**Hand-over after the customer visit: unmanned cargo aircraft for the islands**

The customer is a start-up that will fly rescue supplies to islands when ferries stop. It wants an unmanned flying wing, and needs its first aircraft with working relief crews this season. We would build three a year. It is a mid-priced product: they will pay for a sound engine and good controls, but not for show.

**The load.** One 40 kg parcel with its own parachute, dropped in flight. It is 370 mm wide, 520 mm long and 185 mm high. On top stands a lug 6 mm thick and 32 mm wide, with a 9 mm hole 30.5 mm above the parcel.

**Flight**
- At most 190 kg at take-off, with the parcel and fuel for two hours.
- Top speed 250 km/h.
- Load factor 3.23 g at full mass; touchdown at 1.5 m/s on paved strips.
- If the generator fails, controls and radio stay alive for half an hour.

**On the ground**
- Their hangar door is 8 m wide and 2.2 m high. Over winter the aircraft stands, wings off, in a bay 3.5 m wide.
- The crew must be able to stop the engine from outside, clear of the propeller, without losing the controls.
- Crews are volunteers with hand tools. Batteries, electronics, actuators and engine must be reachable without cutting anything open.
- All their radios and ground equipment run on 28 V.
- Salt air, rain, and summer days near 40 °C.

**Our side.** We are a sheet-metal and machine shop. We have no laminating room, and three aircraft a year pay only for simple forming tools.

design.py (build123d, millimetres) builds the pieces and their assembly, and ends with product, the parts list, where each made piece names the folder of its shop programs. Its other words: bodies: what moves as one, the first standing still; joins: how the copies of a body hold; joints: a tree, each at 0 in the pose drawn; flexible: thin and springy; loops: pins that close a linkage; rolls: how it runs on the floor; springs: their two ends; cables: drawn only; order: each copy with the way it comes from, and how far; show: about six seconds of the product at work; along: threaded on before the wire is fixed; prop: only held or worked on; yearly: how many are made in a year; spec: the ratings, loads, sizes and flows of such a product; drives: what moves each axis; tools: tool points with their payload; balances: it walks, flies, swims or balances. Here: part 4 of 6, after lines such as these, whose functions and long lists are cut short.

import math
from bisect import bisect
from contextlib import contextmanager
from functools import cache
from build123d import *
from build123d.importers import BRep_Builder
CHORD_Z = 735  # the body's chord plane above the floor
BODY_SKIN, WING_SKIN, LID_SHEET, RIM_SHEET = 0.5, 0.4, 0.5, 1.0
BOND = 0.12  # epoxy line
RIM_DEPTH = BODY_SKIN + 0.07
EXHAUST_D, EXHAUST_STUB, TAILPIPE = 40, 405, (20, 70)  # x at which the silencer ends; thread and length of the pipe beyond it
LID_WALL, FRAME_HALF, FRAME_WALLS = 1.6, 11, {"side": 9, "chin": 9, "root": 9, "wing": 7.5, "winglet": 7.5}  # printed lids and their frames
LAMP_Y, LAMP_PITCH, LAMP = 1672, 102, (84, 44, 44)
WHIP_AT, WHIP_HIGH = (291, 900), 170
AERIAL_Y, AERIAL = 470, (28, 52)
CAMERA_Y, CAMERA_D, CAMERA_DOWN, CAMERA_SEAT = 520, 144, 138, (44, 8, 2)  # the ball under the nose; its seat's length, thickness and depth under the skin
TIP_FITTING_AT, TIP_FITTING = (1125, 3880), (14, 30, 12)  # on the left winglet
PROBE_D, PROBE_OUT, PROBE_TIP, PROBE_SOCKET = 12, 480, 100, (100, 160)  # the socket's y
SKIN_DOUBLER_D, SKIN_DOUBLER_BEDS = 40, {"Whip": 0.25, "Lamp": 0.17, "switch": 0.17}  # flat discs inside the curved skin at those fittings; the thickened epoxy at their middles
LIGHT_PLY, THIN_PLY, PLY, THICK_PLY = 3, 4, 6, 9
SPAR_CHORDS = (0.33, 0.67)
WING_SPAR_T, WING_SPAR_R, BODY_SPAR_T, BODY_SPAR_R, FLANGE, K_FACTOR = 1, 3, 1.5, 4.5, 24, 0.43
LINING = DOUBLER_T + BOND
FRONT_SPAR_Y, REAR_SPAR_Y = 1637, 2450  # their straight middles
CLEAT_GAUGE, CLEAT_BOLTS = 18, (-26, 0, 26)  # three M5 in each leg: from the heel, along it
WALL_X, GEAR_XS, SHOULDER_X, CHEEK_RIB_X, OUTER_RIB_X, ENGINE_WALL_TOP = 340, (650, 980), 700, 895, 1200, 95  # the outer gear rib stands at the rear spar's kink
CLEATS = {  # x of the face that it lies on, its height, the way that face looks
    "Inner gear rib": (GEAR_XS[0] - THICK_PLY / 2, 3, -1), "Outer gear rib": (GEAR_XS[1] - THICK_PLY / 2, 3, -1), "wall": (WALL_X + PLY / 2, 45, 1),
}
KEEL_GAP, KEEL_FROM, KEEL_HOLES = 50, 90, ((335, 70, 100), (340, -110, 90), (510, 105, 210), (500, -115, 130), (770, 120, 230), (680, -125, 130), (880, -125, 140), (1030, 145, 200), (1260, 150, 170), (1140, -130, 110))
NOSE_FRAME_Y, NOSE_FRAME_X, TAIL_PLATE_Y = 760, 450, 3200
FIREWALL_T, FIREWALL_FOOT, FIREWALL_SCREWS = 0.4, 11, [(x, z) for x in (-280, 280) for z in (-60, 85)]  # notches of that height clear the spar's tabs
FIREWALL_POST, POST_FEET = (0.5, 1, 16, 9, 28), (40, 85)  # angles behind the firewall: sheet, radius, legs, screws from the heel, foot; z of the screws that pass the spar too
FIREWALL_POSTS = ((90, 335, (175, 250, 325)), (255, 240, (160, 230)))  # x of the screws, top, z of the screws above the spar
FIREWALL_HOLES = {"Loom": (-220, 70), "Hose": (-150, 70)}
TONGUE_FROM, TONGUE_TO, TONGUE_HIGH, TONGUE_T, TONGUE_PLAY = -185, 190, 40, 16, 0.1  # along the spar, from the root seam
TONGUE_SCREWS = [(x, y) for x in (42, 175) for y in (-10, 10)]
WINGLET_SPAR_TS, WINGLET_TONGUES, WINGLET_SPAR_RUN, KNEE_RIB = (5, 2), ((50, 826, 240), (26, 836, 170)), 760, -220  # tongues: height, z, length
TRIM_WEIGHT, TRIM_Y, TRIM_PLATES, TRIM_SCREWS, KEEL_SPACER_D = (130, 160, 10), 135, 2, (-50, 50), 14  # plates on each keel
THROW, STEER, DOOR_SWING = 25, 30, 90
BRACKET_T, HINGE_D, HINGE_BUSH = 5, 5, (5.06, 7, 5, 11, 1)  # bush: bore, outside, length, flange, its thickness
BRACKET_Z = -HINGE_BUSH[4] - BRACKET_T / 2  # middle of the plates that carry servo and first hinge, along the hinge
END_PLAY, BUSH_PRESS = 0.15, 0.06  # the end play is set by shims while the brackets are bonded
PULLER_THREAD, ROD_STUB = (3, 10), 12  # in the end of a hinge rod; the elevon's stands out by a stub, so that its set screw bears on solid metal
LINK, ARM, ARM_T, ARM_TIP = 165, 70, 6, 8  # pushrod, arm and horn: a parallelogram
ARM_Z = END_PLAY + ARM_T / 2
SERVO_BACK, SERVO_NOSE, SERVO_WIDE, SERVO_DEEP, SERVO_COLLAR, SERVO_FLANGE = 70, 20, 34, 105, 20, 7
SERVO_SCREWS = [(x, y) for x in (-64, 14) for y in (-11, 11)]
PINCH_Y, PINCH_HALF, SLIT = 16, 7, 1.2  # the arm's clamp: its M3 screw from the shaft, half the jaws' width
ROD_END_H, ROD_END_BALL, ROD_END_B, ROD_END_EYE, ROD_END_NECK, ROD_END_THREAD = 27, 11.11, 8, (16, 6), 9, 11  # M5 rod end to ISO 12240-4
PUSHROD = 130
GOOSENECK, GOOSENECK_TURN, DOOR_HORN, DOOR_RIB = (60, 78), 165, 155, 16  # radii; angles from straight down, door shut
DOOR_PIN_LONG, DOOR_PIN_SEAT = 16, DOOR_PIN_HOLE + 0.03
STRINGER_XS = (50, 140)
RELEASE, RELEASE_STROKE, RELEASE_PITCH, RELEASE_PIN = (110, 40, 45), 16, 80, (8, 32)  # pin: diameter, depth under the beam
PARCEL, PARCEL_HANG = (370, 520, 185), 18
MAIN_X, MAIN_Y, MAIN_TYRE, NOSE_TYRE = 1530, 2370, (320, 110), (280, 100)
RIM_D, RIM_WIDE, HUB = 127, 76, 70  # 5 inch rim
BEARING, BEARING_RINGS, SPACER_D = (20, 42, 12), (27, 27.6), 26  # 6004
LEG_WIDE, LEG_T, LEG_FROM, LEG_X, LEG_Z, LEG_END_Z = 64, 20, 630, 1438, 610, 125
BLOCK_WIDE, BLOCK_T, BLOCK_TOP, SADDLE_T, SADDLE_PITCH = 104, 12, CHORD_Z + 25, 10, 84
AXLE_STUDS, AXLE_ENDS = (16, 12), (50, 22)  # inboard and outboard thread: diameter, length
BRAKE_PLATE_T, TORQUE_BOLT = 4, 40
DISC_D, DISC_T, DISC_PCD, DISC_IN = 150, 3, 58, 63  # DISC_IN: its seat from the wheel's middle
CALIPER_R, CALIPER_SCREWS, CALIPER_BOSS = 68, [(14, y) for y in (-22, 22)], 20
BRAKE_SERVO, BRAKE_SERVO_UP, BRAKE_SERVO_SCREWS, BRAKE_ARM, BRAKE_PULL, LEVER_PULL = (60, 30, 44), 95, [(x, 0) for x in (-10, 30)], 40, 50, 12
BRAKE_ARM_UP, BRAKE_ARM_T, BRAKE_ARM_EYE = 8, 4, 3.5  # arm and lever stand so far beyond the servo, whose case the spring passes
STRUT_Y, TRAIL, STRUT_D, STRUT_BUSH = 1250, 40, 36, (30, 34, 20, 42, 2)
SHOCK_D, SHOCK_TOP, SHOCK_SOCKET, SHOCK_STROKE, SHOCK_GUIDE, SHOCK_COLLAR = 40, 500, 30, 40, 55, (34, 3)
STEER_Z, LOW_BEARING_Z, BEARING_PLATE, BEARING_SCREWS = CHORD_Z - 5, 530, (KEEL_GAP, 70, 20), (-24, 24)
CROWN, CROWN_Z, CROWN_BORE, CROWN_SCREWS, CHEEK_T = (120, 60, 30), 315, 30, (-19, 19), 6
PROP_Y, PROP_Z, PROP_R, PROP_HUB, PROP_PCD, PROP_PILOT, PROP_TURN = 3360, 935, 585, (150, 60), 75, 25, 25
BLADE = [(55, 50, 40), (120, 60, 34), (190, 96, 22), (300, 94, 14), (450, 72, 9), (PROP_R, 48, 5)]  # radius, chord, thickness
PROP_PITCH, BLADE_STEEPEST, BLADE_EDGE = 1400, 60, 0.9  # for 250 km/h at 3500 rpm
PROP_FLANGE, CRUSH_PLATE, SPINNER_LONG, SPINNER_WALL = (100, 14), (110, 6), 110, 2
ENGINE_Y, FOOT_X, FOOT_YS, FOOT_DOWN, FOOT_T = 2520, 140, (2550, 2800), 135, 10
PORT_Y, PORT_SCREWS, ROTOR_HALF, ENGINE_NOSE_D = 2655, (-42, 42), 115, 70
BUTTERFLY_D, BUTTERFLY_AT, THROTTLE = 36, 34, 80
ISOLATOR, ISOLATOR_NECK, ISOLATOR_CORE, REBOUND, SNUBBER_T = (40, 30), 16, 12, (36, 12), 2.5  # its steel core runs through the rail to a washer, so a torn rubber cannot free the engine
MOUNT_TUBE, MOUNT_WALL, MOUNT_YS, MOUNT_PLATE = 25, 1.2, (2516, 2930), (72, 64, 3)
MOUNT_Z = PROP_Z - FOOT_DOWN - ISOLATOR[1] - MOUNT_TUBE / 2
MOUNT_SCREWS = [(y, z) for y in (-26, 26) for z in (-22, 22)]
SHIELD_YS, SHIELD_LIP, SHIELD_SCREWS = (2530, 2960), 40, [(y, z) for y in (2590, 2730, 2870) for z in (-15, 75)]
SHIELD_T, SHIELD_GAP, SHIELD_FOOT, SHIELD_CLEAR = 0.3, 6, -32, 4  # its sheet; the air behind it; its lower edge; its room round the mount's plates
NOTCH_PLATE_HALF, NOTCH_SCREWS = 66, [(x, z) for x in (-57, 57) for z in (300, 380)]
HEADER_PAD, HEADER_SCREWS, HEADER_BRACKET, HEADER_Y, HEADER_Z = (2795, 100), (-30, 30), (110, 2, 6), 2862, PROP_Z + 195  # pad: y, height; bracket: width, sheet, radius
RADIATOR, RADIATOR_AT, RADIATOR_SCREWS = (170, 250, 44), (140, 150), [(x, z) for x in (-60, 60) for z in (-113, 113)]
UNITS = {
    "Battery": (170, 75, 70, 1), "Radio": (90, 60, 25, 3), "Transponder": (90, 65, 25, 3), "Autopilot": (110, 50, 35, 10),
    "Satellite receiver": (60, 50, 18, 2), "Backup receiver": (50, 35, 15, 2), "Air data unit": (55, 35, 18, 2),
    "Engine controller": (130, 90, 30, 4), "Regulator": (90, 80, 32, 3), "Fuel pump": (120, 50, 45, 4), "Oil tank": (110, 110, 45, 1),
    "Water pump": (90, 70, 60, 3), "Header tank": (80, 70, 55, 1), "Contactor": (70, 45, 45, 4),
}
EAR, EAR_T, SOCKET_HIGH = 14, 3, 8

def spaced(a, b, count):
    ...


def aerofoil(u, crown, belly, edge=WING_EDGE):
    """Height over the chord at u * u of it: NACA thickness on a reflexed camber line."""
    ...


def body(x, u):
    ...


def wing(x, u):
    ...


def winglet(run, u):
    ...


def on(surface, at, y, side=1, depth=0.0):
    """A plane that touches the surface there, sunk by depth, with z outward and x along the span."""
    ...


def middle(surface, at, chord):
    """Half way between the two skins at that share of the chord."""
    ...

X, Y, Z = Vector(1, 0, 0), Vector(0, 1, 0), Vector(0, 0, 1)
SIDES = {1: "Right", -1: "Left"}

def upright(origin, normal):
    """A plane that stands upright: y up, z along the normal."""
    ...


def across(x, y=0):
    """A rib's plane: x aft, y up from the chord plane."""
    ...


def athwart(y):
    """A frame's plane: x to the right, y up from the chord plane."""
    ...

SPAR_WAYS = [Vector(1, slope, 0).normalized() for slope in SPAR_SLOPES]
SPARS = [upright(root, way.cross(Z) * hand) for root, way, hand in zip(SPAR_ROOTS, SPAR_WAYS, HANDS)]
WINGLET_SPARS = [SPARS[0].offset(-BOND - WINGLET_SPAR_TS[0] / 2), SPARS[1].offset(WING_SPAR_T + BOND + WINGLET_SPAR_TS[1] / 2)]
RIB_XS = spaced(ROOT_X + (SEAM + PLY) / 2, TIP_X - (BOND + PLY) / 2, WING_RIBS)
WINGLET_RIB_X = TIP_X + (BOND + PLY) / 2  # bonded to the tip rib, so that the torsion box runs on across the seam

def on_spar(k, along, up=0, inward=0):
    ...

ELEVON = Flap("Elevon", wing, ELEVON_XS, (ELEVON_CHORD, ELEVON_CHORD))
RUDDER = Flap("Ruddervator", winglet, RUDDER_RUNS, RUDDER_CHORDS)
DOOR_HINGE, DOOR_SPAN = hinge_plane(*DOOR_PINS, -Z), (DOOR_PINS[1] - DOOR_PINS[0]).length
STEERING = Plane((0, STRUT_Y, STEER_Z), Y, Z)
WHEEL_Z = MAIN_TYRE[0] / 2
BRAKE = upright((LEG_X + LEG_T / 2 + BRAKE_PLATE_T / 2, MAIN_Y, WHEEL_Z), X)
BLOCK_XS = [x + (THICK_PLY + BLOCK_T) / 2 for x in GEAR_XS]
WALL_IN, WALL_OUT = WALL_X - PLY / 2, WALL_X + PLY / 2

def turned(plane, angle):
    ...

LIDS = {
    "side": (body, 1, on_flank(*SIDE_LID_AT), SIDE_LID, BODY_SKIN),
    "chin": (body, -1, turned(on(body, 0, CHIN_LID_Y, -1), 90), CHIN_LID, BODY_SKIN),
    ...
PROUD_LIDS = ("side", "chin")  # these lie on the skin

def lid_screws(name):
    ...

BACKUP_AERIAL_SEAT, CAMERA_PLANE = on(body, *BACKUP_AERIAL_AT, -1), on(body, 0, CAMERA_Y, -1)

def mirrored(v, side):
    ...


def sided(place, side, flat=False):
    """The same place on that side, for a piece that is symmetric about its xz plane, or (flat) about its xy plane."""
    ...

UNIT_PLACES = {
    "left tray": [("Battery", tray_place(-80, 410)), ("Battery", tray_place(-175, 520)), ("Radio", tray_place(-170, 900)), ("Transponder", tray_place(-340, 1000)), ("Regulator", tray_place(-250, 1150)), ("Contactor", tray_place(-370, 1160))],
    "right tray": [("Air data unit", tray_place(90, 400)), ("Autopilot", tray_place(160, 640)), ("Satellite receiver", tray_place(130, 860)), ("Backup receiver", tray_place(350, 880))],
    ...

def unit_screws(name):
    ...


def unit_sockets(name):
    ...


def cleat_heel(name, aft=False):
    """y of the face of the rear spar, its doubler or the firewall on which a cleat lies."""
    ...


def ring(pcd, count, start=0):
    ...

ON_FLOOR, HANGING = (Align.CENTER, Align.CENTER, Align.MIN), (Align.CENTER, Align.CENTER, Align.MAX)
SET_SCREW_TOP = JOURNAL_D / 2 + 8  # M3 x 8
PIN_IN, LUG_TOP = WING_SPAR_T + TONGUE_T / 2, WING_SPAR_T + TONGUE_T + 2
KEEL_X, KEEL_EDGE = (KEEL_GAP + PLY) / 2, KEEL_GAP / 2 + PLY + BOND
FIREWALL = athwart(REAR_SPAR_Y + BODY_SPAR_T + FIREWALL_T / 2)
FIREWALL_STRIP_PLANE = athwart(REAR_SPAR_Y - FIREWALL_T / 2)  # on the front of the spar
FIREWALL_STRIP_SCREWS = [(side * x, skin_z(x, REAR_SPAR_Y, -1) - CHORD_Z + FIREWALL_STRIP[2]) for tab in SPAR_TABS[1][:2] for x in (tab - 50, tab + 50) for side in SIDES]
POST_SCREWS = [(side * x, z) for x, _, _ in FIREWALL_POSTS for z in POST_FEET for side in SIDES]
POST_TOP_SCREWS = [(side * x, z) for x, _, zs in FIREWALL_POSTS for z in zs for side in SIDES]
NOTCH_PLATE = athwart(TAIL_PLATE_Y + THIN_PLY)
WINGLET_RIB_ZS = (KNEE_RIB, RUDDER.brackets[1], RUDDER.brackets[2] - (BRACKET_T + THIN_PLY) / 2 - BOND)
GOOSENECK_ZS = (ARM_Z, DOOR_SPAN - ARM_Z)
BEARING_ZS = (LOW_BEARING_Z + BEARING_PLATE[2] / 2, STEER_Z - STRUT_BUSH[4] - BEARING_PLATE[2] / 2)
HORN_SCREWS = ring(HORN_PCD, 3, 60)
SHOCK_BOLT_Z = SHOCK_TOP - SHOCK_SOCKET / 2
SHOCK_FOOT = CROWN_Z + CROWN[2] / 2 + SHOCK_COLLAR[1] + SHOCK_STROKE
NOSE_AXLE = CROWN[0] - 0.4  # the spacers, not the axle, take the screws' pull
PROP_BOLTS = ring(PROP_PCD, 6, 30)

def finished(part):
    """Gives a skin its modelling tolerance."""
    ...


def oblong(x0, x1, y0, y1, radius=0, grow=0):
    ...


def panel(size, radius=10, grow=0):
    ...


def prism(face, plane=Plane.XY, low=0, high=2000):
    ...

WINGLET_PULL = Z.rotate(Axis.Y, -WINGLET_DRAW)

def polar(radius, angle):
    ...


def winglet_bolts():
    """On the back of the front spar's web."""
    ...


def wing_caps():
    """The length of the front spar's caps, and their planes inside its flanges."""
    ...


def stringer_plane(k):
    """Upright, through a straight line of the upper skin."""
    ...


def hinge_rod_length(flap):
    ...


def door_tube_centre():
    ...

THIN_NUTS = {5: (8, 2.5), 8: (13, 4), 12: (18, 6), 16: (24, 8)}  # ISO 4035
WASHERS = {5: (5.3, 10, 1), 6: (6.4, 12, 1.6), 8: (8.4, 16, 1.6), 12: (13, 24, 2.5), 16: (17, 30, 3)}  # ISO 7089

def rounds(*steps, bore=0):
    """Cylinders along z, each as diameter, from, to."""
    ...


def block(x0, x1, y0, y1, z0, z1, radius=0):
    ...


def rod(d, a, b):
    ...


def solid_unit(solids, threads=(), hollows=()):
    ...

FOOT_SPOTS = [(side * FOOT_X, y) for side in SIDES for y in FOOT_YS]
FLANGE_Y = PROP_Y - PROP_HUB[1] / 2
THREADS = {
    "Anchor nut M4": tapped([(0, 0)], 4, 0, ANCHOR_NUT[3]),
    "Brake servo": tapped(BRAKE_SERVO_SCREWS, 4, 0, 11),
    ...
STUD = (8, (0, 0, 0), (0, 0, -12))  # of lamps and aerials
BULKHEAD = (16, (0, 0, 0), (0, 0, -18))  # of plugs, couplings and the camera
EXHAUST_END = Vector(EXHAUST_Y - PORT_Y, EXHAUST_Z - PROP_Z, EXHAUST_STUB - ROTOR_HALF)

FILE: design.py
def make_ground_socket():
    """With its cap on."""
    return rounds((16, -18, 0), (24, 0, 6), (22, 6, 16))


def make_shock_cylinder():
    """Heights above the floor. Its socket takes the nose strut's spigot."""
    bores = rounds((CROWN_BORE + 0.1, SHOCK_FOOT, SHOCK_FOOT + SHOCK_GUIDE + SHOCK_STROKE + 0.1), (CROWN_BORE, SHOCK_TOP - SHOCK_SOCKET - 0.5, SHOCK_TOP))
    bolt = rod(6.1, (0, -SHOCK_D, SHOCK_BOLT_Z), (0, SHOCK_D, SHOCK_BOLT_Z))
    pads = block(-7, 7, -SHOCK_D / 2, SHOCK_D / 2, SHOCK_BOLT_Z - 7, SHOCK_BOLT_Z + 7)
    return solid_unit([rounds((SHOCK_D - 1, SHOCK_FOOT, SHOCK_TOP)), pads], hollows=[*bores.solids(), bolt])


def make_shock_piston():
    """Its end is pinned in the fork's crown."""
    (collar, thick), seat = SHOCK_COLLAR, CROWN_Z + CROWN[2] / 2
    steps = rounds((CROWN_BORE - 0.03, seat - CROWN[2], seat), (collar, seat, seat + thick), (CROWN_BORE, seat + thick, SHOCK_FOOT + SHOCK_GUIDE))
    return solid_unit([steps], hollows=[rod(6.1, (0, -SHOCK_D, CROWN_Z), (0, SHOCK_D, CROWN_Z))])


def make_parcel():
    """The load of 40 kg, from the release's top."""
    (wide, long, high), (pin, down) = PARCEL, RELEASE_PIN
    top = -RELEASE[2] - PARCEL_HANG
    lug = prism(oblong(-16, 16, top, 12 - down, 4), Plane.YZ, -3, 3)
    return solid_unit([block(-wide / 2, wide / 2, -long / 2, long / 2, top - high, top, 20), lug, block(-3, 3, -16, 16, top, top + 6)], hollows=[rod(pin + 1, (-5, 0, -down - 0.5), (5, 0, -down - 0.5))])


def make_engine():
    """From the front of its generator, y along the shaft."""
    along, port, nose = Plane.XZ, PORT_Y - ENGINE_Y, FLANGE_Y - PROP_FLANGE[1] - 2 - ENGINE_Y
    housings = [prism(panel(size, 70), along, -port - b, -port - a) for size, a, b in (((200, 236), -75, -35), ((2 * ROTOR_HALF - 10, 256), -35, 35), ((200, 236), 35, 75))]
    drums = [rod(d, (0, a, 0), (0, b, 0)) for d, a, b in ((150, 0, port - 75), (190, port + 75, 320), (ENGINE_NOSE_D, 320, nose))]
    bell = Solid.make_cone(90, ENGINE_NOSE_D / 2, 110, Plane((0, 320, 0), z_dir=Y))
    pads = [block(-ROTOR_HALF, ROTOR_HALF, port - 55, port + 55, -28, 28, 4), Pos(0, HEADER_PAD[0] - ENGINE_Y) * block(-45, 45, -16, 16, 60, HEADER_PAD[1], 4)]
    feet = [block(-FOOT_X - 22, FOOT_X + 22, y - ENGINE_Y - 22, y - ENGINE_Y + 22, -FOOT_DOWN, FOOT_T - FOOT_DOWN, 10) for y in FOOT_YS]
    stands = [block(-60, 60, y - ENGINE_Y - 15, y - ENGINE_Y + 15, FOOT_T - FOOT_DOWN, -30) for y in FOOT_YS]
    stubs = [rod(d, (x, port + y, 60), (x, port + y, 150)) for d, x, y in ((18, -25, 0), (18, 25, 0), (20, 0, 55))]  # two plugs, water outlet
    bores = [rod(9, (x, y - ENGINE_Y, -FOOT_DOWN), (x, y - ENGINE_Y, FOOT_T - FOOT_DOWN)) for x, y in FOOT_SPOTS]
    ports = [rod(BUTTERFLY_D, (side * ROTOR_HALF, port, 0), (side * 80, port, 0)) for side in SIDES]
    return solid_unit([*housings, *drums, bell, *pads, *feet, *stands, *stubs], THREADS["Engine"], [*bores, *ports, rod(40.1, (0, nose - 80.1, 0), (0, nose, 0))])


def make_engine_shaft():
    d, thick = PROP_FLANGE
    return solid_unit([rounds((PROP_PILOT, 0, 15), (d, -thick, 0), (40, -thick - 82, -thick))], THREADS["Engine shaft"])


def port_flange():
    with BuildPart() as part:
        add(block(-52, 52, -25, 25, 0, 8, 10))
        with Locations([(x, 0) for x in PORT_SCREWS]):
            Cylinder(3.3, 20, mode=Mode.SUBTRACT)
    return part.part


def make_throttle_body():
    """z away from the port, y up: barrel, servo and air filter."""
    spindle = rod(6.1, (0, -21.1, BUTTERFLY_AT), (0, 30.1, BUTTERFLY_AT))
    return solid_unit([port_flange(), rounds((48, 8, 60), (66, 60, 125)), block(-14, 14, 20, 58, 14, 54)], hollows=[rounds((BUTTERFLY_D, 0, 125)), spindle])


def make_butterfly():
    return solid_unit([rod(6, (0, -21, 0), (0, 30, 0)), rounds((BUTTERFLY_D - 0.4, -0.75, 0.75))])


def make_silencer():
    """z away from the port, x aft, y up; its threaded stub ends inside the cowl, which so lifts off."""
    can, pipe = (-62, 110), EXHAUST_END
    parts = [port_flange(), rounds((44, 8, can[1] + 15)), rod(100, (-60, *can), (225, *can)), rod(EXHAUST_D, (pipe.X, pipe.Y, can[1]), pipe)]
    return solid_unit(parts, hollows=[rounds((BUTTERFLY_D, 0, 60)), rod(EXHAUST_D - 6, pipe - Z * 100, pipe)])


def make_tailpipe():
    """Screwed onto the stub from outside and wire-locked; it carries the exhaust out past the cowl."""
    thread, long = TAILPIPE
    return solid_unit([rounds((EXHAUST_D + 4, -thread, 4), (EXHAUST_D, 4, long), bore=EXHAUST_D - 3)], THREADS["Tailpipe"])


def make_radiator():
    wide, high, deep = RADIATOR
    cores = [block(-wide / 2 + 17, wide / 2 - 17, y - 5, y + 5, 0, deep) for y in spaced(-high / 2 + 36, high / 2 - 36, 11)]
    return solid_unit([block(-wide / 2, wide / 2, -high / 2, high / 2, 0, deep, 6)], THREADS["Radiator"], cores)


def make_isolator():
    """Head and neck of rubber, bonded on a steel core."""
    steps = (ISOLATOR[0], 0, ISOLATOR[1]), (ISOLATOR_NECK, -MOUNT_TUBE, 0), (ISOLATOR_CORE, -MOUNT_TUBE - REBOUND[1], -MOUNT_TUBE)
    return solid_unit([rounds(*steps)], THREADS["Isolator"])


def make_propeller():
    """z aft, from the hub's middle."""

    def blade_section(radius, chord, thick):
        angle = min(math.degrees(math.atan2(PROP_PITCH, 2 * math.pi * radius)), BLADE_STEEPEST)
        points = [Vector(chord * (u * u - 0.4), aerofoil(u, 0.65 * thick, 0.35 * thick, BLADE_EDGE)) for u in spaced(-1, 1, 15)]
        wire = Wire([Edge.make_spline(points, parameters=list(range(len(points)))), Edge.make_line(points[-1], points[0])])
        return Plane((radius, 0, 0), -Y, X).location * Rot(0, 0, -angle) * wire

    blade, half = Solid.make_loft([blade_section(*row) for row in BLADE]), PROP_HUB[1] / 2
    bores = [rod(8.4, (x, y, -half), (x, y, half)) for x, y in PROP_BOLTS]
    return finished(solid_unit([rounds((PROP_HUB[0], -half, half)), *(Rot(0, 0, a) * blade for a in (0, 120, 240))], hollows=[*bores, rounds((PROP_PILOT + 0.1, -half, half))]))


def make_unit(name):
    """A case with two ears, and its sockets on top."""
    long, wide, high, count = UNITS[name]
    sockets = [rod(min(12, long / 5, long / count - 2), (x, 0, high), (x, 0, high + SOCKET_HIGH)) for x in unit_sockets(name)]
    ears = block(-long / 2 - EAR, long / 2 + EAR, -wide / 2, wide / 2, 0, EAR_T, 4)
    return solid_unit([ears, block(-long / 2, long / 2, -wide / 2, wide / 2, EAR_T, high, 4), *sockets], hollows=[rod(4.5, (x, y, 0), (x, y, EAR_T)) for x, y in unit_screws(name)])


def make_lamp():
    wide, deep, high = LAMP
    with BuildPart() as part:
        add(prism(oblong(-wide / 2, wide / 2, 3, high + 3, 12), Plane.XZ, -deep / 2, deep / 2))
        fillet(part.faces().sort_by(Axis.Y)[0].edges(), 7)
        add([rounds((20, 0, 4)), rod(*STUD)])
    return part.part


def make_whip():
    with BuildPart() as part:
        Cone(10, 5, 34, align=ON_FLOOR)
        Cone(5, 3, WHIP_HIGH, align=ON_FLOOR)
        add(rod(*STUD))
    return part.part


def make_aerial():
    d, high = AERIAL
    with BuildPart() as part:
        Cylinder(d / 2, high, align=ON_FLOOR)
        fillet(part.edges().sort_by(Axis.Z)[-1], 5)
        add(rod(*STUD))
    return part.part


def make_camera():
    """z down from the chin; its leads pass through its hollow stud."""
    with BuildPart() as part:
        Cylinder(CAMERA_D / 2 - 4, CAMERA_DOWN - CAMERA_D / 2 - 20, align=ON_FLOOR)
        with Locations((0, 0, CAMERA_DOWN - CAMERA_D / 2)):
            Sphere(CAMERA_D / 2, arc_size1=-25)
        add(rod(*BULKHEAD))
    return part.part


def make_probe():
    """z forward from the nose tip."""
    return rounds((PROBE_D, -PROBE_SOCKET[1] - 10, PROBE_OUT - PROBE_TIP), bore=6)


def make_probe_tip():
    with BuildPart() as part:
        add(rounds((PROBE_D - 2, PROBE_OUT - PROBE_TIP, PROBE_OUT), (6, PROBE_OUT - PROBE_TIP - 15, PROBE_OUT - PROBE_TIP), bore=3))
        chamfer(part.faces().sort_by(Axis.Z)[-1].outer_wire().edges(), 2.5)
    return part.part


def make_root_plug():
    """A bulkhead socket with its locked plug."""
    return rounds((16, -18, 0), (24, 0, 6), (20, 6, 50), (12, 50, 64))


# ---- Where each copy goes, what it moves with, and the order of assembly
PLACES, SERVOS, BODIES = {}, {}, {"airframe": []}
JOINS, JOINTS, LOOPS, DRIVES, WHEELS, SPRINGS = [], [], [], [], [], []
WING_PULL = (SPAR_WAYS[0] + SPAR_WAYS[1]).normalized()
WINGLET_WAY = SPAR_WAYS[1] * (WINGLET_TONGUES[0][2] + 20)


def xyz(v):
    return [round(c, 5) for c in v]


def flipped(place):
    return place * Rot(180, 0, 0)


class Bench:
    """A run of assembly steps. Places and ways are given for the right side, and mirrored for the left."""

    def __init__(self, side=1, body=None):
        self.side, self.body, self.steps = side, body, []

    def on(self, side=None, body=None):
        """The same run of steps, for another side or body."""
        other = Bench(side or self.side, body or self.body)
        other.steps = self.steps
        return other

    def aside(self, body=None):
        return Bench(self.side, body or self.body)

    def named(self, name):
        return f"{SIDES[self.side]} {name}"

    def copy(self, name, place=None, body=None, flat=False):
        PLACES.setdefault(name, []).append(Location() if place is None else sided(place, self.side, flat))
        copy = f"{name}-{len(PLACES[name])}"
        if body or self.body:
            BODIES.setdefault(body or self.body, []).append(copy)
        return copy

    def step(self, copies, way=None, **how):
        """way: from its place to where it is clear."""
        if way is not None:
            how.update({"from": xyz(mirrored(way, self.side).normalized()), "travel": round(way.length, 1)})
        self.steps.append({"put": copies, **how})

    def put(self, name, place=None, way=None, flat=False, **joins):
        copy = self.copy(name, place, flat=flat)
        self.step([copy], way)
        return join(copy, **joins)

    def lay(self, name, plane, way=None, **joins):
        return self.put(name, plane, way, True, **joins)

    def axial(self, name, places, travel, **joins):
        """Screws, nuts and the like, which come along their own z; those that are parallel go on in one step."""
        steps = {}
        for place in places:
            way = Plane(place).z_dir * travel
            steps.setdefault(tuple(xyz(way)), []).append(join(self.copy(name, place), **joins))
        for way, copies in steps.items():
            self.step(copies, Vector(way))
        return [copy for copies in steps.values() for copy in copies]

    def screws(self, name, places):
        return self.axial(name, places, float(name.split("x")[-1]) + 1)

    def washered(self, name, places, d):
        self.axial(f"Washer M{d}", places, 3)
        self.screws(name, [place * Pos(0, 0, WASHERS[d][2]) for place in places])

    def bolts(self, name, places, grip, d, washers=False, travel=12):
        """Screws through a grip, with lock nuts."""
        if washers:
            self.washered(name, places, d)
        else:
            self.screws(name, places)
        self.axial(f"Lock nut M{d}", [flipped(place * Pos(0, 0, -grip)) for place in places], travel)

    def unit(self, way, *parts):
        """The parts of one bought unit, each as name, place and body."""
        copies = [self.copy(*part) for part in parts]
        self.step(copies, way)
        return copies

    def mount(self, name, group, way=None, **how):
        self.steps.append({"group": name, "steps": group.steps})
        self.step([f"@{name}"], way, **how)

    def joint(self, name, place, span=None, on="airframe", kind="hinge", **more):
        plane = Plane(place)
        axis = mirrored(plane.z_dir, self.side) * self.side
        JOINTS.append({"name": name, "type": kind, "on": on, "moves": name, "at": xyz(mirrored(plane.origin, self.side)), "axis": xyz(axis), **({"range": span} if span else {}), **more})
        return JOINTS[-1]


def join(copy, **joins):
    for kind, others in joins.items():
        JOINS.extend([copy, other, kind] for other in ([others] if isinstance(others, str) else others))
    return copy


def spots(place, points, z=0):
    return [place * Pos(x, y, z) for x, y in points]


def drive(joint, by, rated, peak, speed):
    DRIVES.append({"joint": joint, "by": by, "rated": rated, "peak": peak, "speed": speed, "brake": False})


def fit_servo(bench, hinge, name, angle, turn=0):
    """Onto its plate, with its arm."""
    shaft = hinge.location * Pos(-LINK, 0, 0)
    face, arm = shaft * Pos(0, 0, BRACKET_Z - BRACKET_T / 2), bench.on(body=f"{name} arm")
    by = bench.unit(hinge.z_dir * -14, ("Servo case", face * Rot(0, 0, turn)), ("Servo output", face * Rot(0, 0, angle), arm.body))
    bench.screws("Cap screw M4x12", spots(flipped(face * Rot(0, 0, turn)), SERVO_SCREWS, SERVO_FLANGE))
    hub = shaft * Location((0, 0, ARM_Z), (0, 0, angle))
    arm.lay("Servo arm", hub, hinge.z_dir * 7, clamp=by[1])
    arm.screws("Cap screw M3x12", [hub * Location((PINCH_HALF, PINCH_Y, 0), (0, 90, 0))])
    bench.joint(arm.body, shaft)
    SERVOS[name] = PLACES["Servo case"][-1]
    drive(name, by, 20, 30, 150)


def fit_pushrod(bench, hinge, name, angle):
    link, seat = bench.aside(f"{name} rod"), END_PLAY + ARM_T
    pins = [hinge.location * Pos(polar(ARM, angle) - X * back + Z * seat) for back in (LINK, 0)]
    eyes = [pin * Pos(0, 0, WASHERS[5][2] + ROD_END_B / 2) for pin in pins]
    ends = [eye * Plane((0, 0, 0), Y * way, X * way).location for eye, way in zip(eyes, (-1, 1))]
    link.put("Pushrod", ends[0] * Pos(0, 0, (PUSHROD - LINK) / 2))
    for pin, end, body in zip(pins, ends, (f"{name} arm", name)):
        link.axial("Thin nut M5", [end * Pos(0, 0, -ROD_END_H - THIN_NUTS[5][1])], 14)
        link.unit(Plane(end).z_dir * 12, ("Rod end", end), ("Rod end ball", end, body))
        bench.on(body=body).axial("Washer M5", [pin], 3)
    bench.mount(f"{name} link", link, hinge.z_dir * 6)
    for eye, body in zip(eyes, (f"{name} arm", name)):
        bench.on(body=body).screws("Cap screw M5x14", [eye * Pos(0, 0, ROD_END_B / 2)])
    bench.joint(link.body, eyes[0], on=f"{name} arm")
    LOOPS.append({"between": [link.body, name], "at": xyz(mirrored(eyes[1].position, bench.side)), "axis": xyz(mirrored(hinge.z_dir, bench.side))})


def build_bracket(bench, name, hinge, z, toward):
    """A hinge plate with its bush, whose flange looks toward the moving part."""
    group = bench.aside()
    bracket = group.lay(name, hinge.offset(z))
    seat = hinge.offset(z + toward * BRACKET_T / 2).location
    group.axial("Hinge bush", [seat if toward > 0 else flipped(seat)], 6, press=bracket)
    return bracket, group


def fit_flap_bracket(bench, flap, k, way):
    bracket, group = build_bracket(bench, f"{flap.name} bracket {'ABC'[k]}", flap.plane, flap.brackets[k], (1, 1, -1)[k])
    bench.mount(f"{bracket} with bush", group, way)
    return bracket


def fit_servo_plate(bench, flap, way):
    group = bench.aside()
    servo_plate = group.lay(f"{flap.name} servo plate", flap.plane.offset(BRACKET_Z))
    fit_servo(group, flap.plane, bench.named(flap.name).lower(), -90)
    bench.mount(f"{servo_plate} with servo", group, way)
    return servo_plate


def fit_flap(bench, flap, faces):
    name, hinge = bench.named(flap.name).lower(), flap.plane
    group, moving = bench.aside(name), bench.on(body=name)
    skins = [bench.named(f"{flap.name.lower()} {face} skin") for face in faces]
    first = group.lay(skins[0], hinge)
    ribs = [group.lay(f"{flap.name} rib {'ABC'[k]}", hinge.offset(z), hinge.y_dir * 40, glue=first) for k, z in enumerate(flap.ribs)]
    formers = [group.lay(f"{flap.name} former {k}", hinge.offset(z), hinge.y_dir * 40, glue=first) for k, z in enumerate(flap.formers, 1)]
    web = group.lay(f"{flap.name} web", flap.web, hinge.y_dir * 50, glue=first)
    group.lay(skins[1], hinge, hinge.y_dir * 40, glue=[first, web, *ribs, *formers])
    group.lay(f"{flap.name} horn", hinge.offset(ARM_Z), hinge.z_dir * -10, glue=ribs[0])
    bench.mount(name, group, hinge.x_dir * 60)
    start = hinge.offset(BRACKET_Z - BRACKET_T / 2).location  # the elevon's rod is drawn out at the wing's root, the ruddervator's at the top
    moving.axial(f"{flap.name} hinge rod", [start if flap is RUDDER else flipped(start * Pos(0, 0, hinge_rod_length(flap) - ROD_STUB))], flap.long + 420)
    moving.screws("Set screw M3x8", [hinge.location * Location((0, SET_SCREW_TOP, ARM_Z), (-90, 0, 0))])
    fit_pushrod(bench, hinge, name, -90)
    bench.joint(name, hinge.location, [-THROW, THROW])


def lid_name(bench, name, what):
    return f"{name.title()} {what}" if name in PROUD_LIDS else bench.named(f"{name} {what}")


def fit_lid_frame(bench, name, skin_copy):
    bench.put(lid_name(bench, name, "lid frame"), way=LIDS[name][2].z_dir * -10, glue=skin_copy)


def fit_lid(bench, name):
    bench.put(lid_name(bench, name, "lid"), way=LIDS[name][2].z_dir * 10)
    bench.screws("Tapping screw 2.9x9.5", [plane.offset(LID_WALL * (name in PROUD_LIDS)).location for plane in lid_screws(name)])


def build_skin(bench, name, bonded, lid=None, tape=None):
    """A skin with the frame of its lid, and with the tape that the other skin will lap."""
    group = bench.aside()
    made = [group.put(bench.named(name), glue=bonded)]
    if lid:
        fit_lid_frame(group, lid, made[0])
    if tape:
        made.append(group.put(bench.named(f"{tape} tape"), way=(Z if tape == "wing" else WINGLET_PULL) * 40, glue=made[0]))
    return made, group


def along_spar(k, z=0):
    """x outboard along a spar, y up, and z into the box for the rear spar, out of it for the front one."""
    return Plane(on_spar(k, 0, 0, z), SPAR_WAYS[k], SPAR_WAYS[k].cross(Z))


def through_web(k, points, z):
    """Screws whose heads lie on that side of a web which looks out of the box."""
    return [upright(on_spar(k, x, y, z), -SPARS[k].z_dir).location for x, y in points]


def build_winglet(side, wing_spars, tip_rib):
    bench, plane = Bench(side), RUDDER.plane
    rear = bench.lay("Winglet rear spar", WINGLET_SPARS[1], glue=wing_spars[1])
    ribs = [bench.lay(f"Winglet rib {'ABC'[k]}", plane.offset(z), Y * -40 if k < 2 else Z * 20) for k, z in enumerate(WINGLET_RIB_ZS)]
    servo_plate = fit_servo_plate(bench, RUDDER, Y * -40)
    front = bench.lay("Winglet front spar", WINGLET_SPARS[0], Y * -40, glue=[wing_spars[0], servo_plate, ribs[0]])
    brackets = [fit_flap_bracket(bench, RUDDER, k, Y * 30) for k in (0, 1)]
    join(rear, glue=[servo_plate, *ribs[:2], *brackets])
    ribs.append(bench.lay("Winglet root rib", across(WINGLET_RIB_X), -WINGLET_WAY, glue=tip_rib))
    bonded = [front, rear, *ribs, servo_plate, *brackets]
    outer, group = build_skin(bench, "winglet outer skin", bonded, tape="winglet")
    bench.mount(outer[0], group, path=[[side * x, y, z] for x, y, z in ((4.8, 0, -3), (13, 0, 0), (43, 13, 0), (140, 0, -140))])  # over the servo arm
    (inner,), group = build_skin(bench, "winglet inner skin", outer + bonded, "winglet")
    bench.mount(inner, group, WINGLET_PULL * 100)
    if side < 0:
        bench.put("Tip fitting", on(winglet, *TIP_FITTING_AT, depth=-BOND / 2), X * -10, glue=inner)
    join(fit_flap_bracket(bench, RUDDER, 2, Z * 20), glue=ribs[2])
    fit_flap(bench, RUDDER, ("outer", "inner"))
    fit_lid(bench, "winglet")
    return bench


def build_wing(side):
    bench, spars, tongues, bonded = Bench(side), [], [], []
    for k, name in enumerate(("front wing spar", "rear wing spar")):
        group = bench.aside() if k else bench
        spars.append(group.put(bench.named(name)))
        for plane in () if k else wing_caps()[1]:
            group.lay("Spar cap", plane, plane.y_dir * 30, glue=spars[k])
        tongues.append(group.lay("Tongue", along_spar(k, PIN_IN), SPARS[k].z_dir * 30, glue=spars[k]))
        group.screws("Button screw M6x16", through_web(k, TONGUE_SCREWS, 0))
        if k:
            bench.mount(bench.named(name), group, Y * 50)
        else:
            bonded += [bench.lay(f"Box rib {n}", across(x), middle(wing, x, 0.4) - middle(wing, x, SPAR_CHORDS[0])) for n, x in enumerate(RIB_XS[1:-1], 2)]
    bonded += [bench.lay(f"Nose rib {n}", across(x), Y * -30) for n, x in enumerate(RIB_XS[1:-1], 2)]
    bonded += [bench.lay("Root rib", across(RIB_XS[0]), WING_PULL * (TONGUE_FROM - 45), glue=tongues), bench.lay("Tip rib", across(RIB_XS[-1]), X * 20)]
    bench.mount(bench.named("winglet"), build_winglet(side, spars, bonded[-1]), WINGLET_WAY)
    lap = BOND + WINGLET_SPAR_TS[0]
    bench.bolts("Cap screw M5x16", [upright(point - SPARS[0].z_dir * lap, -SPARS[0].z_dir).location for point in winglet_bolts()], lap + WING_SPAR_T, 5)
    brackets = [join(fit_flap_bracket(bench, ELEVON, k, Y * 30), glue=spars[1]) for k in range(3)]
    bonded += [*spars, *brackets[::2], fit_servo_plate(bench, ELEVON, Z * 150)]
    stringers = [bench.lay(f"Wing stringer {'AB'[k]}", stringer_plane(k), Z * 30) for k in (0, 1)]
    lower, group = build_skin(bench, "wing lower skin", bonded, "wing", "wing")
    bench.mount(lower[0], group, Z * -150)
    bench.put(bench.named("wing upper skin"), way=Z * 150, glue=[*lower, brackets[1], *bonded, *stringers])
    fit_flap(bench, ELEVON, ("lower", "upper"))
    fit_lid(bench, "wing")
    return bench

def build_nose_box():
    """The two keels with the steering between them."""
    bench, name = Bench(), "steering"
    keels = [bench.lay("Keel", across(KEEL_X))]
    steering_plate = bench.put("Steering plate", STEERING.offset(BRACKET_Z), X * -20, glue=keels[0])
    seats = []
    for z, up in zip(BEARING_ZS, (-1, 1)):
        place, group = Plane((0, STRUT_Y, z), X, Z * up).location, bench.aside()
        seats.append(seat := group.put("Bearing plate", place, glue=keels[0]))
        group.axial("Strut bush", [place * Pos(0, 0, BEARING_PLATE[2] / 2)], 25, press=seat)
        bench.mount(f"{seat} with bush", group, X * -20)
    probe_socket = bench.put("Probe socket", athwart(PROBE_SOCKET[1]), X * -20)
    seats.append(bench.put("Camera seat", CAMERA_PLANE.offset(-CAMERA_SEAT[2] - CAMERA_SEAT[1] / 2), X * -20, glue=keels[0]))
    spacers = [bench.put("Keel spacer", upright((-KEEL_GAP / 2, TRIM_Y, CHORD_Z + z), X), X * -20, glue=keels[0]) for z in TRIM_SCREWS]
    keels.append(bench.on(-1).lay("Keel", across(KEEL_X), X * 20, glue=[steering_plate, *seats, *spacers]))
    join(probe_socket, glue=keels)
    for side in SIDES:
        bench.on(side).washered("Cap screw M5x16", [upright((KEEL_GAP / 2 + PLY, STRUT_Y + y, z), X).location for y in BEARING_SCREWS for z in BEARING_ZS], 5)
        stack = across(KEEL_GAP / 2 + PLY, TRIM_Y)
        for k in range(TRIM_PLATES):
            bench.on(side).lay("Trim weight", stack.offset((k + 0.5) * TRIM_WEIGHT[2]), X * 20)
        bench.on(side).screws("Cap screw M6x35", spots(stack.location, [(0, z) for z in TRIM_SCREWS], TRIM_PLATES * TRIM_WEIGHT[2]))
    strut, horn = bench.on(body=name), STEERING.location * Rot(0, 0, -90)
    strut.put("Nose strut", Pos(0, STRUT_Y), Z * -230)
    bench.step([strut.copy("Steering horn", horn * Pos(0, 0, ARM_Z))], path=[[0, 0, 7], [120, 0, 0]])
    strut.screws("Cap screw M4x16", spots(horn, HORN_SCREWS, END_PLAY + ARM_T))
    fit_servo(bench, STEERING, name, -90)
    fit_pushrod(bench, STEERING, name, -90)
    bench.joint(name, STEERING.location, [-STEER, STEER])
    return bench, keels, probe_socket


def build_wheel(bench, name, size, place, carrier):
    """With its bearings, whose inner rings belong to the axle's body."""
    group = bench.aside(name)
    rim, tyre = group.unit(None, (f"{size} wheel rim", place), (f"{size} tyre", place))
    for k, end in enumerate((flipped(place), place)):
        if k:
            group.on(body=carrier).axial("Bearing spacer", [place * Pos(0, 0, BEARING[2] - HUB / 2)], HUB)
        seat = end * Pos(0, 0, HUB / 2 - BEARING[2])
        outer, _ = group.unit(Plane(end).z_dir * 45, ("Bearing outer ring", seat), ("Bearing inner ring", seat, carrier))
        join(outer, press=rim)
    bench.joint(name, place, on=carrier)
    WHEELS.append([name, tyre])
    return group


def fit_main_gear(bench):
    name, out = bench.named("wheel").lower(), BRAKE.location * Pos(0, 0, BRAKE_PLATE_T / 2)
    inside = flipped(BRAKE.location * Pos(0, 0, -BRAKE_PLATE_T / 2))
    bench.put("Main leg", Pos(0, MAIN_Y), Z * -60)
    for x in BLOCK_XS:
        saddle = Plane((x, MAIN_Y, LEG_Z - (LEG_T + SADDLE_T) / 2), Y, -Z).location
        bench.put("Saddle", saddle, Z * -10)
        bench.screws("Cap screw M8x25", spots(saddle, [(k * SADDLE_PITCH / 2, 0) for k in (-1, 1)], SADDLE_T / 2))
    bench.lay("Brake plate", BRAKE, X * 10)
    bench.axial("Main axle", [out], AXLE_ENDS[0] + 5)
    bench.axial("Washer M16", [inside * Pos(0, 0, LEG_T)], 30)
    bench.axial("Lock nut M16", [inside * Pos(0, 0, LEG_T + WASHERS[16][2])], 30)
    bench.bolts("Cap screw M6x35", [out * Pos(0, TORQUE_BOLT)], BRAKE_PLATE_T + LEG_T, 6)

    brake, lever, servo = bench.named("brake").lower(), bench.named("brake lever").lower(), inside * Pos(CALIPER_R, -BRAKE_SERVO_UP)
    drive(brake, bench.unit(X * -10, ("Brake servo", servo), ("Brake servo arm", servo, brake)), 5, 7, 200)
    bench.screws("Button screw M4x12", spots(out * Pos(CALIPER_R, BRAKE_SERVO_UP), BRAKE_SERVO_SCREWS))
    hub = upright((MAIN_X, MAIN_Y, WHEEL_Z), X).location
    wheel, seat = build_wheel(bench, name, "Main", hub, "airframe"), flipped(hub * Pos(0, 0, -DISC_IN))
    wheel.axial("Brake disc", [seat * Pos(0, 0, DISC_T / 2)], 10)
    wheel.screws("Button screw M5x12", spots(seat, ring(DISC_PCD, 6), DISC_T))
    bench.mount(name, wheel, X * 140)
    bench.axial("Washer M12", [hub * Pos(0, 0, HUB / 2)], 25)
    bench.axial("Lock nut M12", [hub * Pos(0, 0, HUB / 2 + WASHERS[12][2])], 25)
    pivot = inside * Pos(CALIPER_R, 0)
    caliper = bench.unit(Y * 60, ("Caliper", out * Pos(CALIPER_R, 0)), ("Brake lever", pivot, lever))
    bench.screws("Button screw M6x12", spots(pivot, CALIPER_SCREWS))
    hooks = [(place * Pos(BRAKE_ARM, 0, BRAKE_SERVO[2] + BRAKE_ARM_UP + BRAKE_ARM_T / 2)).position for place in (pivot, servo)]
    spring = bench.put("Brake spring", Plane(hooks[0] + Z * 6, X, Z), X * -20)
    SPRINGS.append({"copy": spring, "from": [lever, xyz(mirrored(hooks[0] + Z * 6, bench.side))], "to": [brake, xyz(mirrored(hooks[1] - Z * 6, bench.side))]})
    bench.joint(brake, flipped(servo), [0, BRAKE_PULL])
    bench.joint(lever, flipped(pivot), [0, LEVER_PULL], holds_by=caliper, after={brake: BRAKE_PULL})  # the caliper's own spring returns it; 105 N on it brake with about 60 N m


def fit_nose_wheel(bench):
    strut, fork, crown = bench.on(body="steering"), bench.on(body="nose fork"), Pos(0, STRUT_Y, CROWN_Z)
    hub = upright((0, STRUT_Y + TRAIL, NOSE_TYRE[0] / 2), X).location
    shock = strut.unit(Z * -35, ("Shock cylinder", Pos(0, STRUT_Y)), ("Shock piston", Pos(0, STRUT_Y), fork.body))
    strut.bolts("Cap screw M6x50", [Location((0, STRUT_Y - SHOCK_D / 2, SHOCK_BOLT_Z), (90, 0, 0))], SHOCK_D, 6)
    bench.joint(fork.body, Pos(0, STRUT_Y, SHOCK_FOOT), [0, SHOCK_STROKE], strut.body, "slide", holds_by=shock)  # its gas holds it out under the standing load
    fork.put("Fork crown", crown, Z * -35)
    fork.bolts("Cap screw M6x70", [crown * Rot(90, 0, 0) * Pos(0, 0, CROWN[1] / 2)], CROWN[1], 6)
    wheel = build_wheel(bench, "nose wheel", "Nose", hub, fork.body)
    wheel.on(body=fork.body).axial("Nose axle", [hub * Pos(0, 0, -NOSE_AXLE / 2)], NOSE_AXLE)
    wheel.on(body=fork.body).axial("Fork spacer", [end * Pos(0, 0, HUB / 2) for end in (hub, flipped(hub))], 30)
    for side in SIDES:
        cheek = upright(((CROWN[0] + CHEEK_T) / 2, STRUT_Y, CROWN_Z), X)
        fork.on(side).lay("Fork cheek", cheek, X * 10)
        fork.on(side).screws("Button screw M8x20", spots(cheek.location, [(y, 0) for y in CROWN_SCREWS], CHEEK_T / 2))
    bench.mount("nose wheel", wheel, Y * 200)
    fork.screws("Button screw M8x20", [end * Pos(0, 0, CROWN[0] / 2 + CHEEK_T) for end in (hub, flipped(hub))])


def fit_door(bench, wall):
    name = bench.named("door").lower()
    for k, z in enumerate((BRACKET_Z, DOOR_SPAN - BRACKET_Z)):
        bracket, group = build_bracket(bench, f"Door bracket {'AB'[k]}", DOOR_HINGE, z, (1, -1)[k])
        if k == 0:
            fit_servo(group, DOOR_HINGE, name, DOOR_HORN, 180)
        bench.mount(f"{join(bracket, glue=wall)} with bush", group, path=[[-20 * bench.side, 0, 0], [0, 0, 450]])
    door = bench.aside(name)
    door_skin = door.put(bench.named("door"))
    necks = [door.lay(f"Gooseneck {'AB'[k]}", DOOR_HINGE.offset(z), Z * 20, glue=door_skin) for k, z in enumerate(GOOSENECK_ZS)]
    door.put("Door tube", DOOR_HINGE.location * Location(door_tube_centre() + Z * DOOR_SPAN / 2, (0, 90, 0)), DOOR_HINGE.z_dir * (DOOR_SPAN + 10), glue=necks)
    for k, x in enumerate(STRINGER_XS):
        door.lay(f"Stringer {'AB'[k]}", across(x), DOOR_HINGE.x_dir * -25, glue=[door_skin, *necks])
    hinge = bench.joint(name, flipped(DOOR_HINGE.location), [0, DOOR_SWING])
    bench.mount(name, door, turn={"at": hinge["at"], "axis": hinge["axis"], "angle": DOOR_SWING}, path=[[-80 * bench.side, 0, 0], [0, 0, -150]])
    for k, end in enumerate((DOOR_HINGE.offset(-DOOR_PIN_LONG / 2).location, flipped(DOOR_HINGE.offset(DOOR_SPAN + DOOR_PIN_LONG / 2).location))):
        bench.on(body=name).axial("Door pin", [end], 20, press=necks[k])
    fit_pushrod(bench, DOOR_HINGE, name, DOOR_HORN)


def fit_units(bench, where, grip):
    for name, place in UNIT_PLACES[where]:
        bench.put(name, place, Plane(place).z_dir * 10)
        bench.bolts("Cap screw M4x16", spots(place, unit_screws(name), EAR_T), EAR_T + grip, 4)


def fit_anchor_nuts(bench, tray, places):
    """Bonded under a tray, so that what stands on it comes off from above."""
    bench.axial("Anchor nut M4", [flipped(place * Pos(0, 0, -THIN_PLY)) for place in places], 10, glue=tray)


def fit_engine(bench):
    mount, middle_y = bench.aside(), sum(MOUNT_YS) / 2  # TIG welded in a jig
    tubes = [mount.put("Cross tube", Pos(0, MOUNT_YS[0], MOUNT_Z))]
    rails = [mount.put("Mount rail", flipped(Location((side * FOOT_X, middle_y, MOUNT_Z), (0, 0, 90))), Y * 20, weld=tubes[0]) for side in SIDES]
    tubes.append(mount.put("Cross tube", Pos(0, MOUNT_YS[1], MOUNT_Z), Y * 20, weld=rails))
    for side in SIDES:
        for tube, y in zip(tubes, MOUNT_YS):
            mount.on(side).lay("Mount plate", upright((WALL_IN - MOUNT_PLATE[2] / 2, y, MOUNT_Z), X), X * 20, weld=tube)
    feet = [Pos(x, y, MOUNT_Z + MOUNT_TUBE / 2) for x, y in FOOT_SPOTS]
    under_rail = [flipped(foot * Pos(0, 0, -MOUNT_TUBE)) for foot in feet]
    mount.axial("Isolator", feet, MOUNT_TUBE + REBOUND[1] + 5)
    mount.axial("Rebound rubber", under_rail, REBOUND[1] + 5)
    mount.axial("Snubbing washer", [place * Pos(0, 0, REBOUND[1]) for place in under_rail], 5)
    mount.screws("Cap screw M8x16", [place * Pos(0, 0, REBOUND[1] + SNUBBER_T) for place in under_rail])
    bench.mount("engine mount", mount, Z * 400)
    for side in SIDES:
        bench.on(side).bolts("Cap screw M6x20", [place for y in MOUNT_YS for place in spots(upright((WALL_OUT, y, MOUNT_Z), X).location, MOUNT_SCREWS)], PLY + MOUNT_PLATE[2], 6, True)
        radiator = athwart(TAIL_PLATE_Y - THIN_PLY / 2).location * Pos(*RADIATOR_AT)
        bench.step([bench.on(side).copy("Radiator", radiator)], path=[[0, -60, 0], [0, 0, 300]])
        bench.on(side).washered("Cap screw M5x16", spots(flipped(radiator), RADIATOR_SCREWS, THIN_PLY), 5)
        fit_units(bench, f"{SIDES[side].lower()} wall", PLY)
    seats = [upright((WALL_IN, y, CHORD_Z + z), -X).location for y, z in SHIELD_SCREWS]
    bench.axial("Shield spacer", seats, 10)
    bench.put("Heat shield", way=Z * 150)
    bench.bolts("Cap screw M4x20", [seat * Pos(0, 0, SHIELD_GAP + SHIELD_T) for seat in seats], SHIELD_T + SHIELD_GAP + PLY, 4, travel=SHIELD_LIP + 10)

    engine, flange = bench.aside(), turned(Plane((0, FLANGE_Y, PROP_Z), X, Y), -PROP_TURN).location
    drive("propeller", engine.unit(None, ("Engine", Pos(0, ENGINE_Y, PROP_Z)), ("Engine shaft", flange, "propeller")), 110, 120, 21000)
    inlet, outlet = (upright((side * ROTOR_HALF, PORT_Y, PROP_Z), X * side).location for side in (-1, 1))
    drive("throttle", engine.unit(X * -10, ("Throttle body", inlet), ("Butterfly", inlet * Pos(0, 0, BUTTERFLY_AT), "throttle")), 2, 3, 200)
    engine.put("Silencer", outlet, X * 10)
    engine.screws("Cap screw M6x20", [place for port in (inlet, outlet) for place in spots(port, [(x, 0) for x in PORT_SCREWS], 8)])
    header = bench.aside()
    header.put("Header bracket")
    fit_units(header, "header bracket", HEADER_BRACKET[1])
    engine.mount("header tank", header, Z * 60)
    engine.screws("Cap screw M6x12", spots(Pos(0, HEADER_PAD[0], PROP_Z + HEADER_PAD[1]), [(x, 0) for x in HEADER_SCREWS], HEADER_BRACKET[1]))
    bench.mount("engine", engine, Z * 400)
    bench.screws("Cap screw M8x20", [foot * Pos(0, 0, ISOLATOR[1] + FOOT_T) for foot in feet])
    bench.put("Notch plate", NOTCH_PLATE, Y * 20)
    bench.screws("Tapping screw 2.9x9.5", spots(flipped(NOTCH_PLATE.location), [(x, -z) for x, z in NOTCH_SCREWS], THIN_PLY / 2))
    bench.joint("throttle", inlet * Location((0, 0, BUTTERFLY_AT), (-90, 0, 0)), [0, THROTTLE])
    bench.joint("propeller", flange)
    return flange, outlet * Pos(EXHAUST_END)


def fit_rim(bench, name, seats, bonded, way=Z * -30):
    group = bench.aside()
    rim = group.put(name, glue=bonded)
    group.axial("Clinch nut M4", [flipped(seat.offset(-RIM_DEPTH - RIM_SHEET).location) for seat in seats], 5, press=rim)
    bench.mount(name, group, way)


def fit_stud(bench, name, seat, thick, sag=0.03):
    """sag: how far the sheet curves down to the nut's rim."""
    bench.axial(name, [seat.offset(0.03).location], 14)
    bench.axial("Thin nut M8", [flipped(seat.offset(-thick - sag).location)], 14)


def fit_skin_doubler(bench, name, seat, depth, skin_copy):
    """Bonded so deep under a fitting's seat; gives the depth of its inner face."""
    bench.axial(name, [flipped(seat.offset(-depth - RIM_SHEET / 2).location)], 5, glue=skin_copy)
    return depth + RIM_SHEET


def fit_doubled_stud(bench, name, seat, hatch):
    fit_stud(bench, name, seat, fit_skin_doubler(bench, "Stud doubler", seat, LID_SHEET + SKIN_DOUBLER_BEDS[name], hatch), 0)


def fit_cleat(bench, name, thick, bonded, aft=False):
    """Bonded into the corner, and bolted to its rib or wall; gives the seats of its bolts through the rear spar."""
    (x, z, out), toward = CLEATS[name], Y * (-1 if aft else 1)
    place = Plane(Vector(x, cleat_heel(name, aft), CHORD_Z + z) + (X * out - toward) * BOND, toward, X * out).location
    bench.put("Cleat", place, (X * out - toward) * 12, glue=bonded)
    heads = [flipped(place * Pos(-CLEAT_GAUGE, y, -BOND - thick)) for y in CLEAT_BOLTS]
    bench.bolts("Cap screw M5x20" if thick > PLY else "Cap screw M5x16", heads, thick + BOND + BODY_SPAR_T, 5, True)
    return [place * Location((-BODY_SPAR_T, y, CLEAT_GAUGE), (0, -90, 0)) for y in CLEAT_BOLTS]


def fit_rear_spar(bench, ribs, walls):
    """With its doublers, the firewall, the engine walls, and the cleats that tie the gear ribs and walls to it."""
    group, halves = bench.aside(), [bench.on(side) for side in SIDES]
    spar = group.put("Rear spar")
    doublers = [group.put(half.named("rear doubler"), way=Y * -40, glue=spar) for half in halves]
    bench.mount("rear spar", group, Y * 50)
    firewall = bench.put("Firewall", FIREWALL, Y * 10)
    bench.bolts("Button screw M4x12", spots(flipped(FIREWALL.location), [(x, -z) for x, z in FIREWALL_SCREWS], FIREWALL_T / 2), FIREWALL_T + BODY_SPAR_T, 4)
    for k, letter in enumerate("AB"):
        for half in halves:
            half.lay(f"Firewall strip {letter}", FIREWALL_STRIP_PLANE, Y * -10)
            heel = (half.side * FIREWALL_POSTS[k][0] - FIREWALL_POST[3], REAR_SPAR_Y + BODY_SPAR_T + FIREWALL_T, CHORD_Z)
            bench.put(f"Firewall post {letter}", Plane(heel, -X, Y).location, Y * 20)
    bench.bolts("Button screw M4x12", spots(flipped(FIREWALL.location), [(x, -z) for x, z in FIREWALL_STRIP_SCREWS], FIREWALL_T / 2), 2 * FIREWALL_T + BODY_SPAR_T, 4)
    for screws, behind in ((POST_SCREWS, BODY_SPAR_T), (POST_TOP_SCREWS, 0)):
        seats = spots(flipped(FIREWALL.location), [(x, -z) for x, z in screws], FIREWALL_T / 2 + FIREWALL_POST[0])
        bench.bolts("Button screw M4x12", seats, FIREWALL_POST[0] + FIREWALL_T + behind, 4)
    for name, spot in FIREWALL_HOLES.items():
        seat = Plane((spot[0], REAR_SPAR_Y + BODY_SPAR_T + FIREWALL_T, CHORD_Z + spot[1]), X, Y)
        bench.axial(f"{name} gland", [seat.location], 10)
        bench.axial(f"{name} gland nut", [flipped(seat.offset(-BODY_SPAR_T - FIREWALL_T).location)], 10)
    aft, web = [bench.put(half.named("engine wall"), across(half.side * WALL_X), Y * 30, glue=firewall) for half in halves], 2 * BODY_SPAR_T + BOND
    for k, half in enumerate(halves):
        for name, behind in (("Inner gear rib", FIREWALL_T), ("Outer gear rib", 0)):
            half.bolts("Cap screw M5x14", fit_cleat(half, name, THICK_PLY, [ribs[name][k], doublers[k]]), web + LINING + behind, 5)
        fit_cleat(half, "wall", PLY, [aft[k], firewall], True)
        half.bolts("Cap screw M5x14", fit_cleat(half, "wall", PLY, [walls[k], spar]), web + FIREWALL_T + BOND + BODY_SPAR_T, 5)
    return spar, doublers, aft
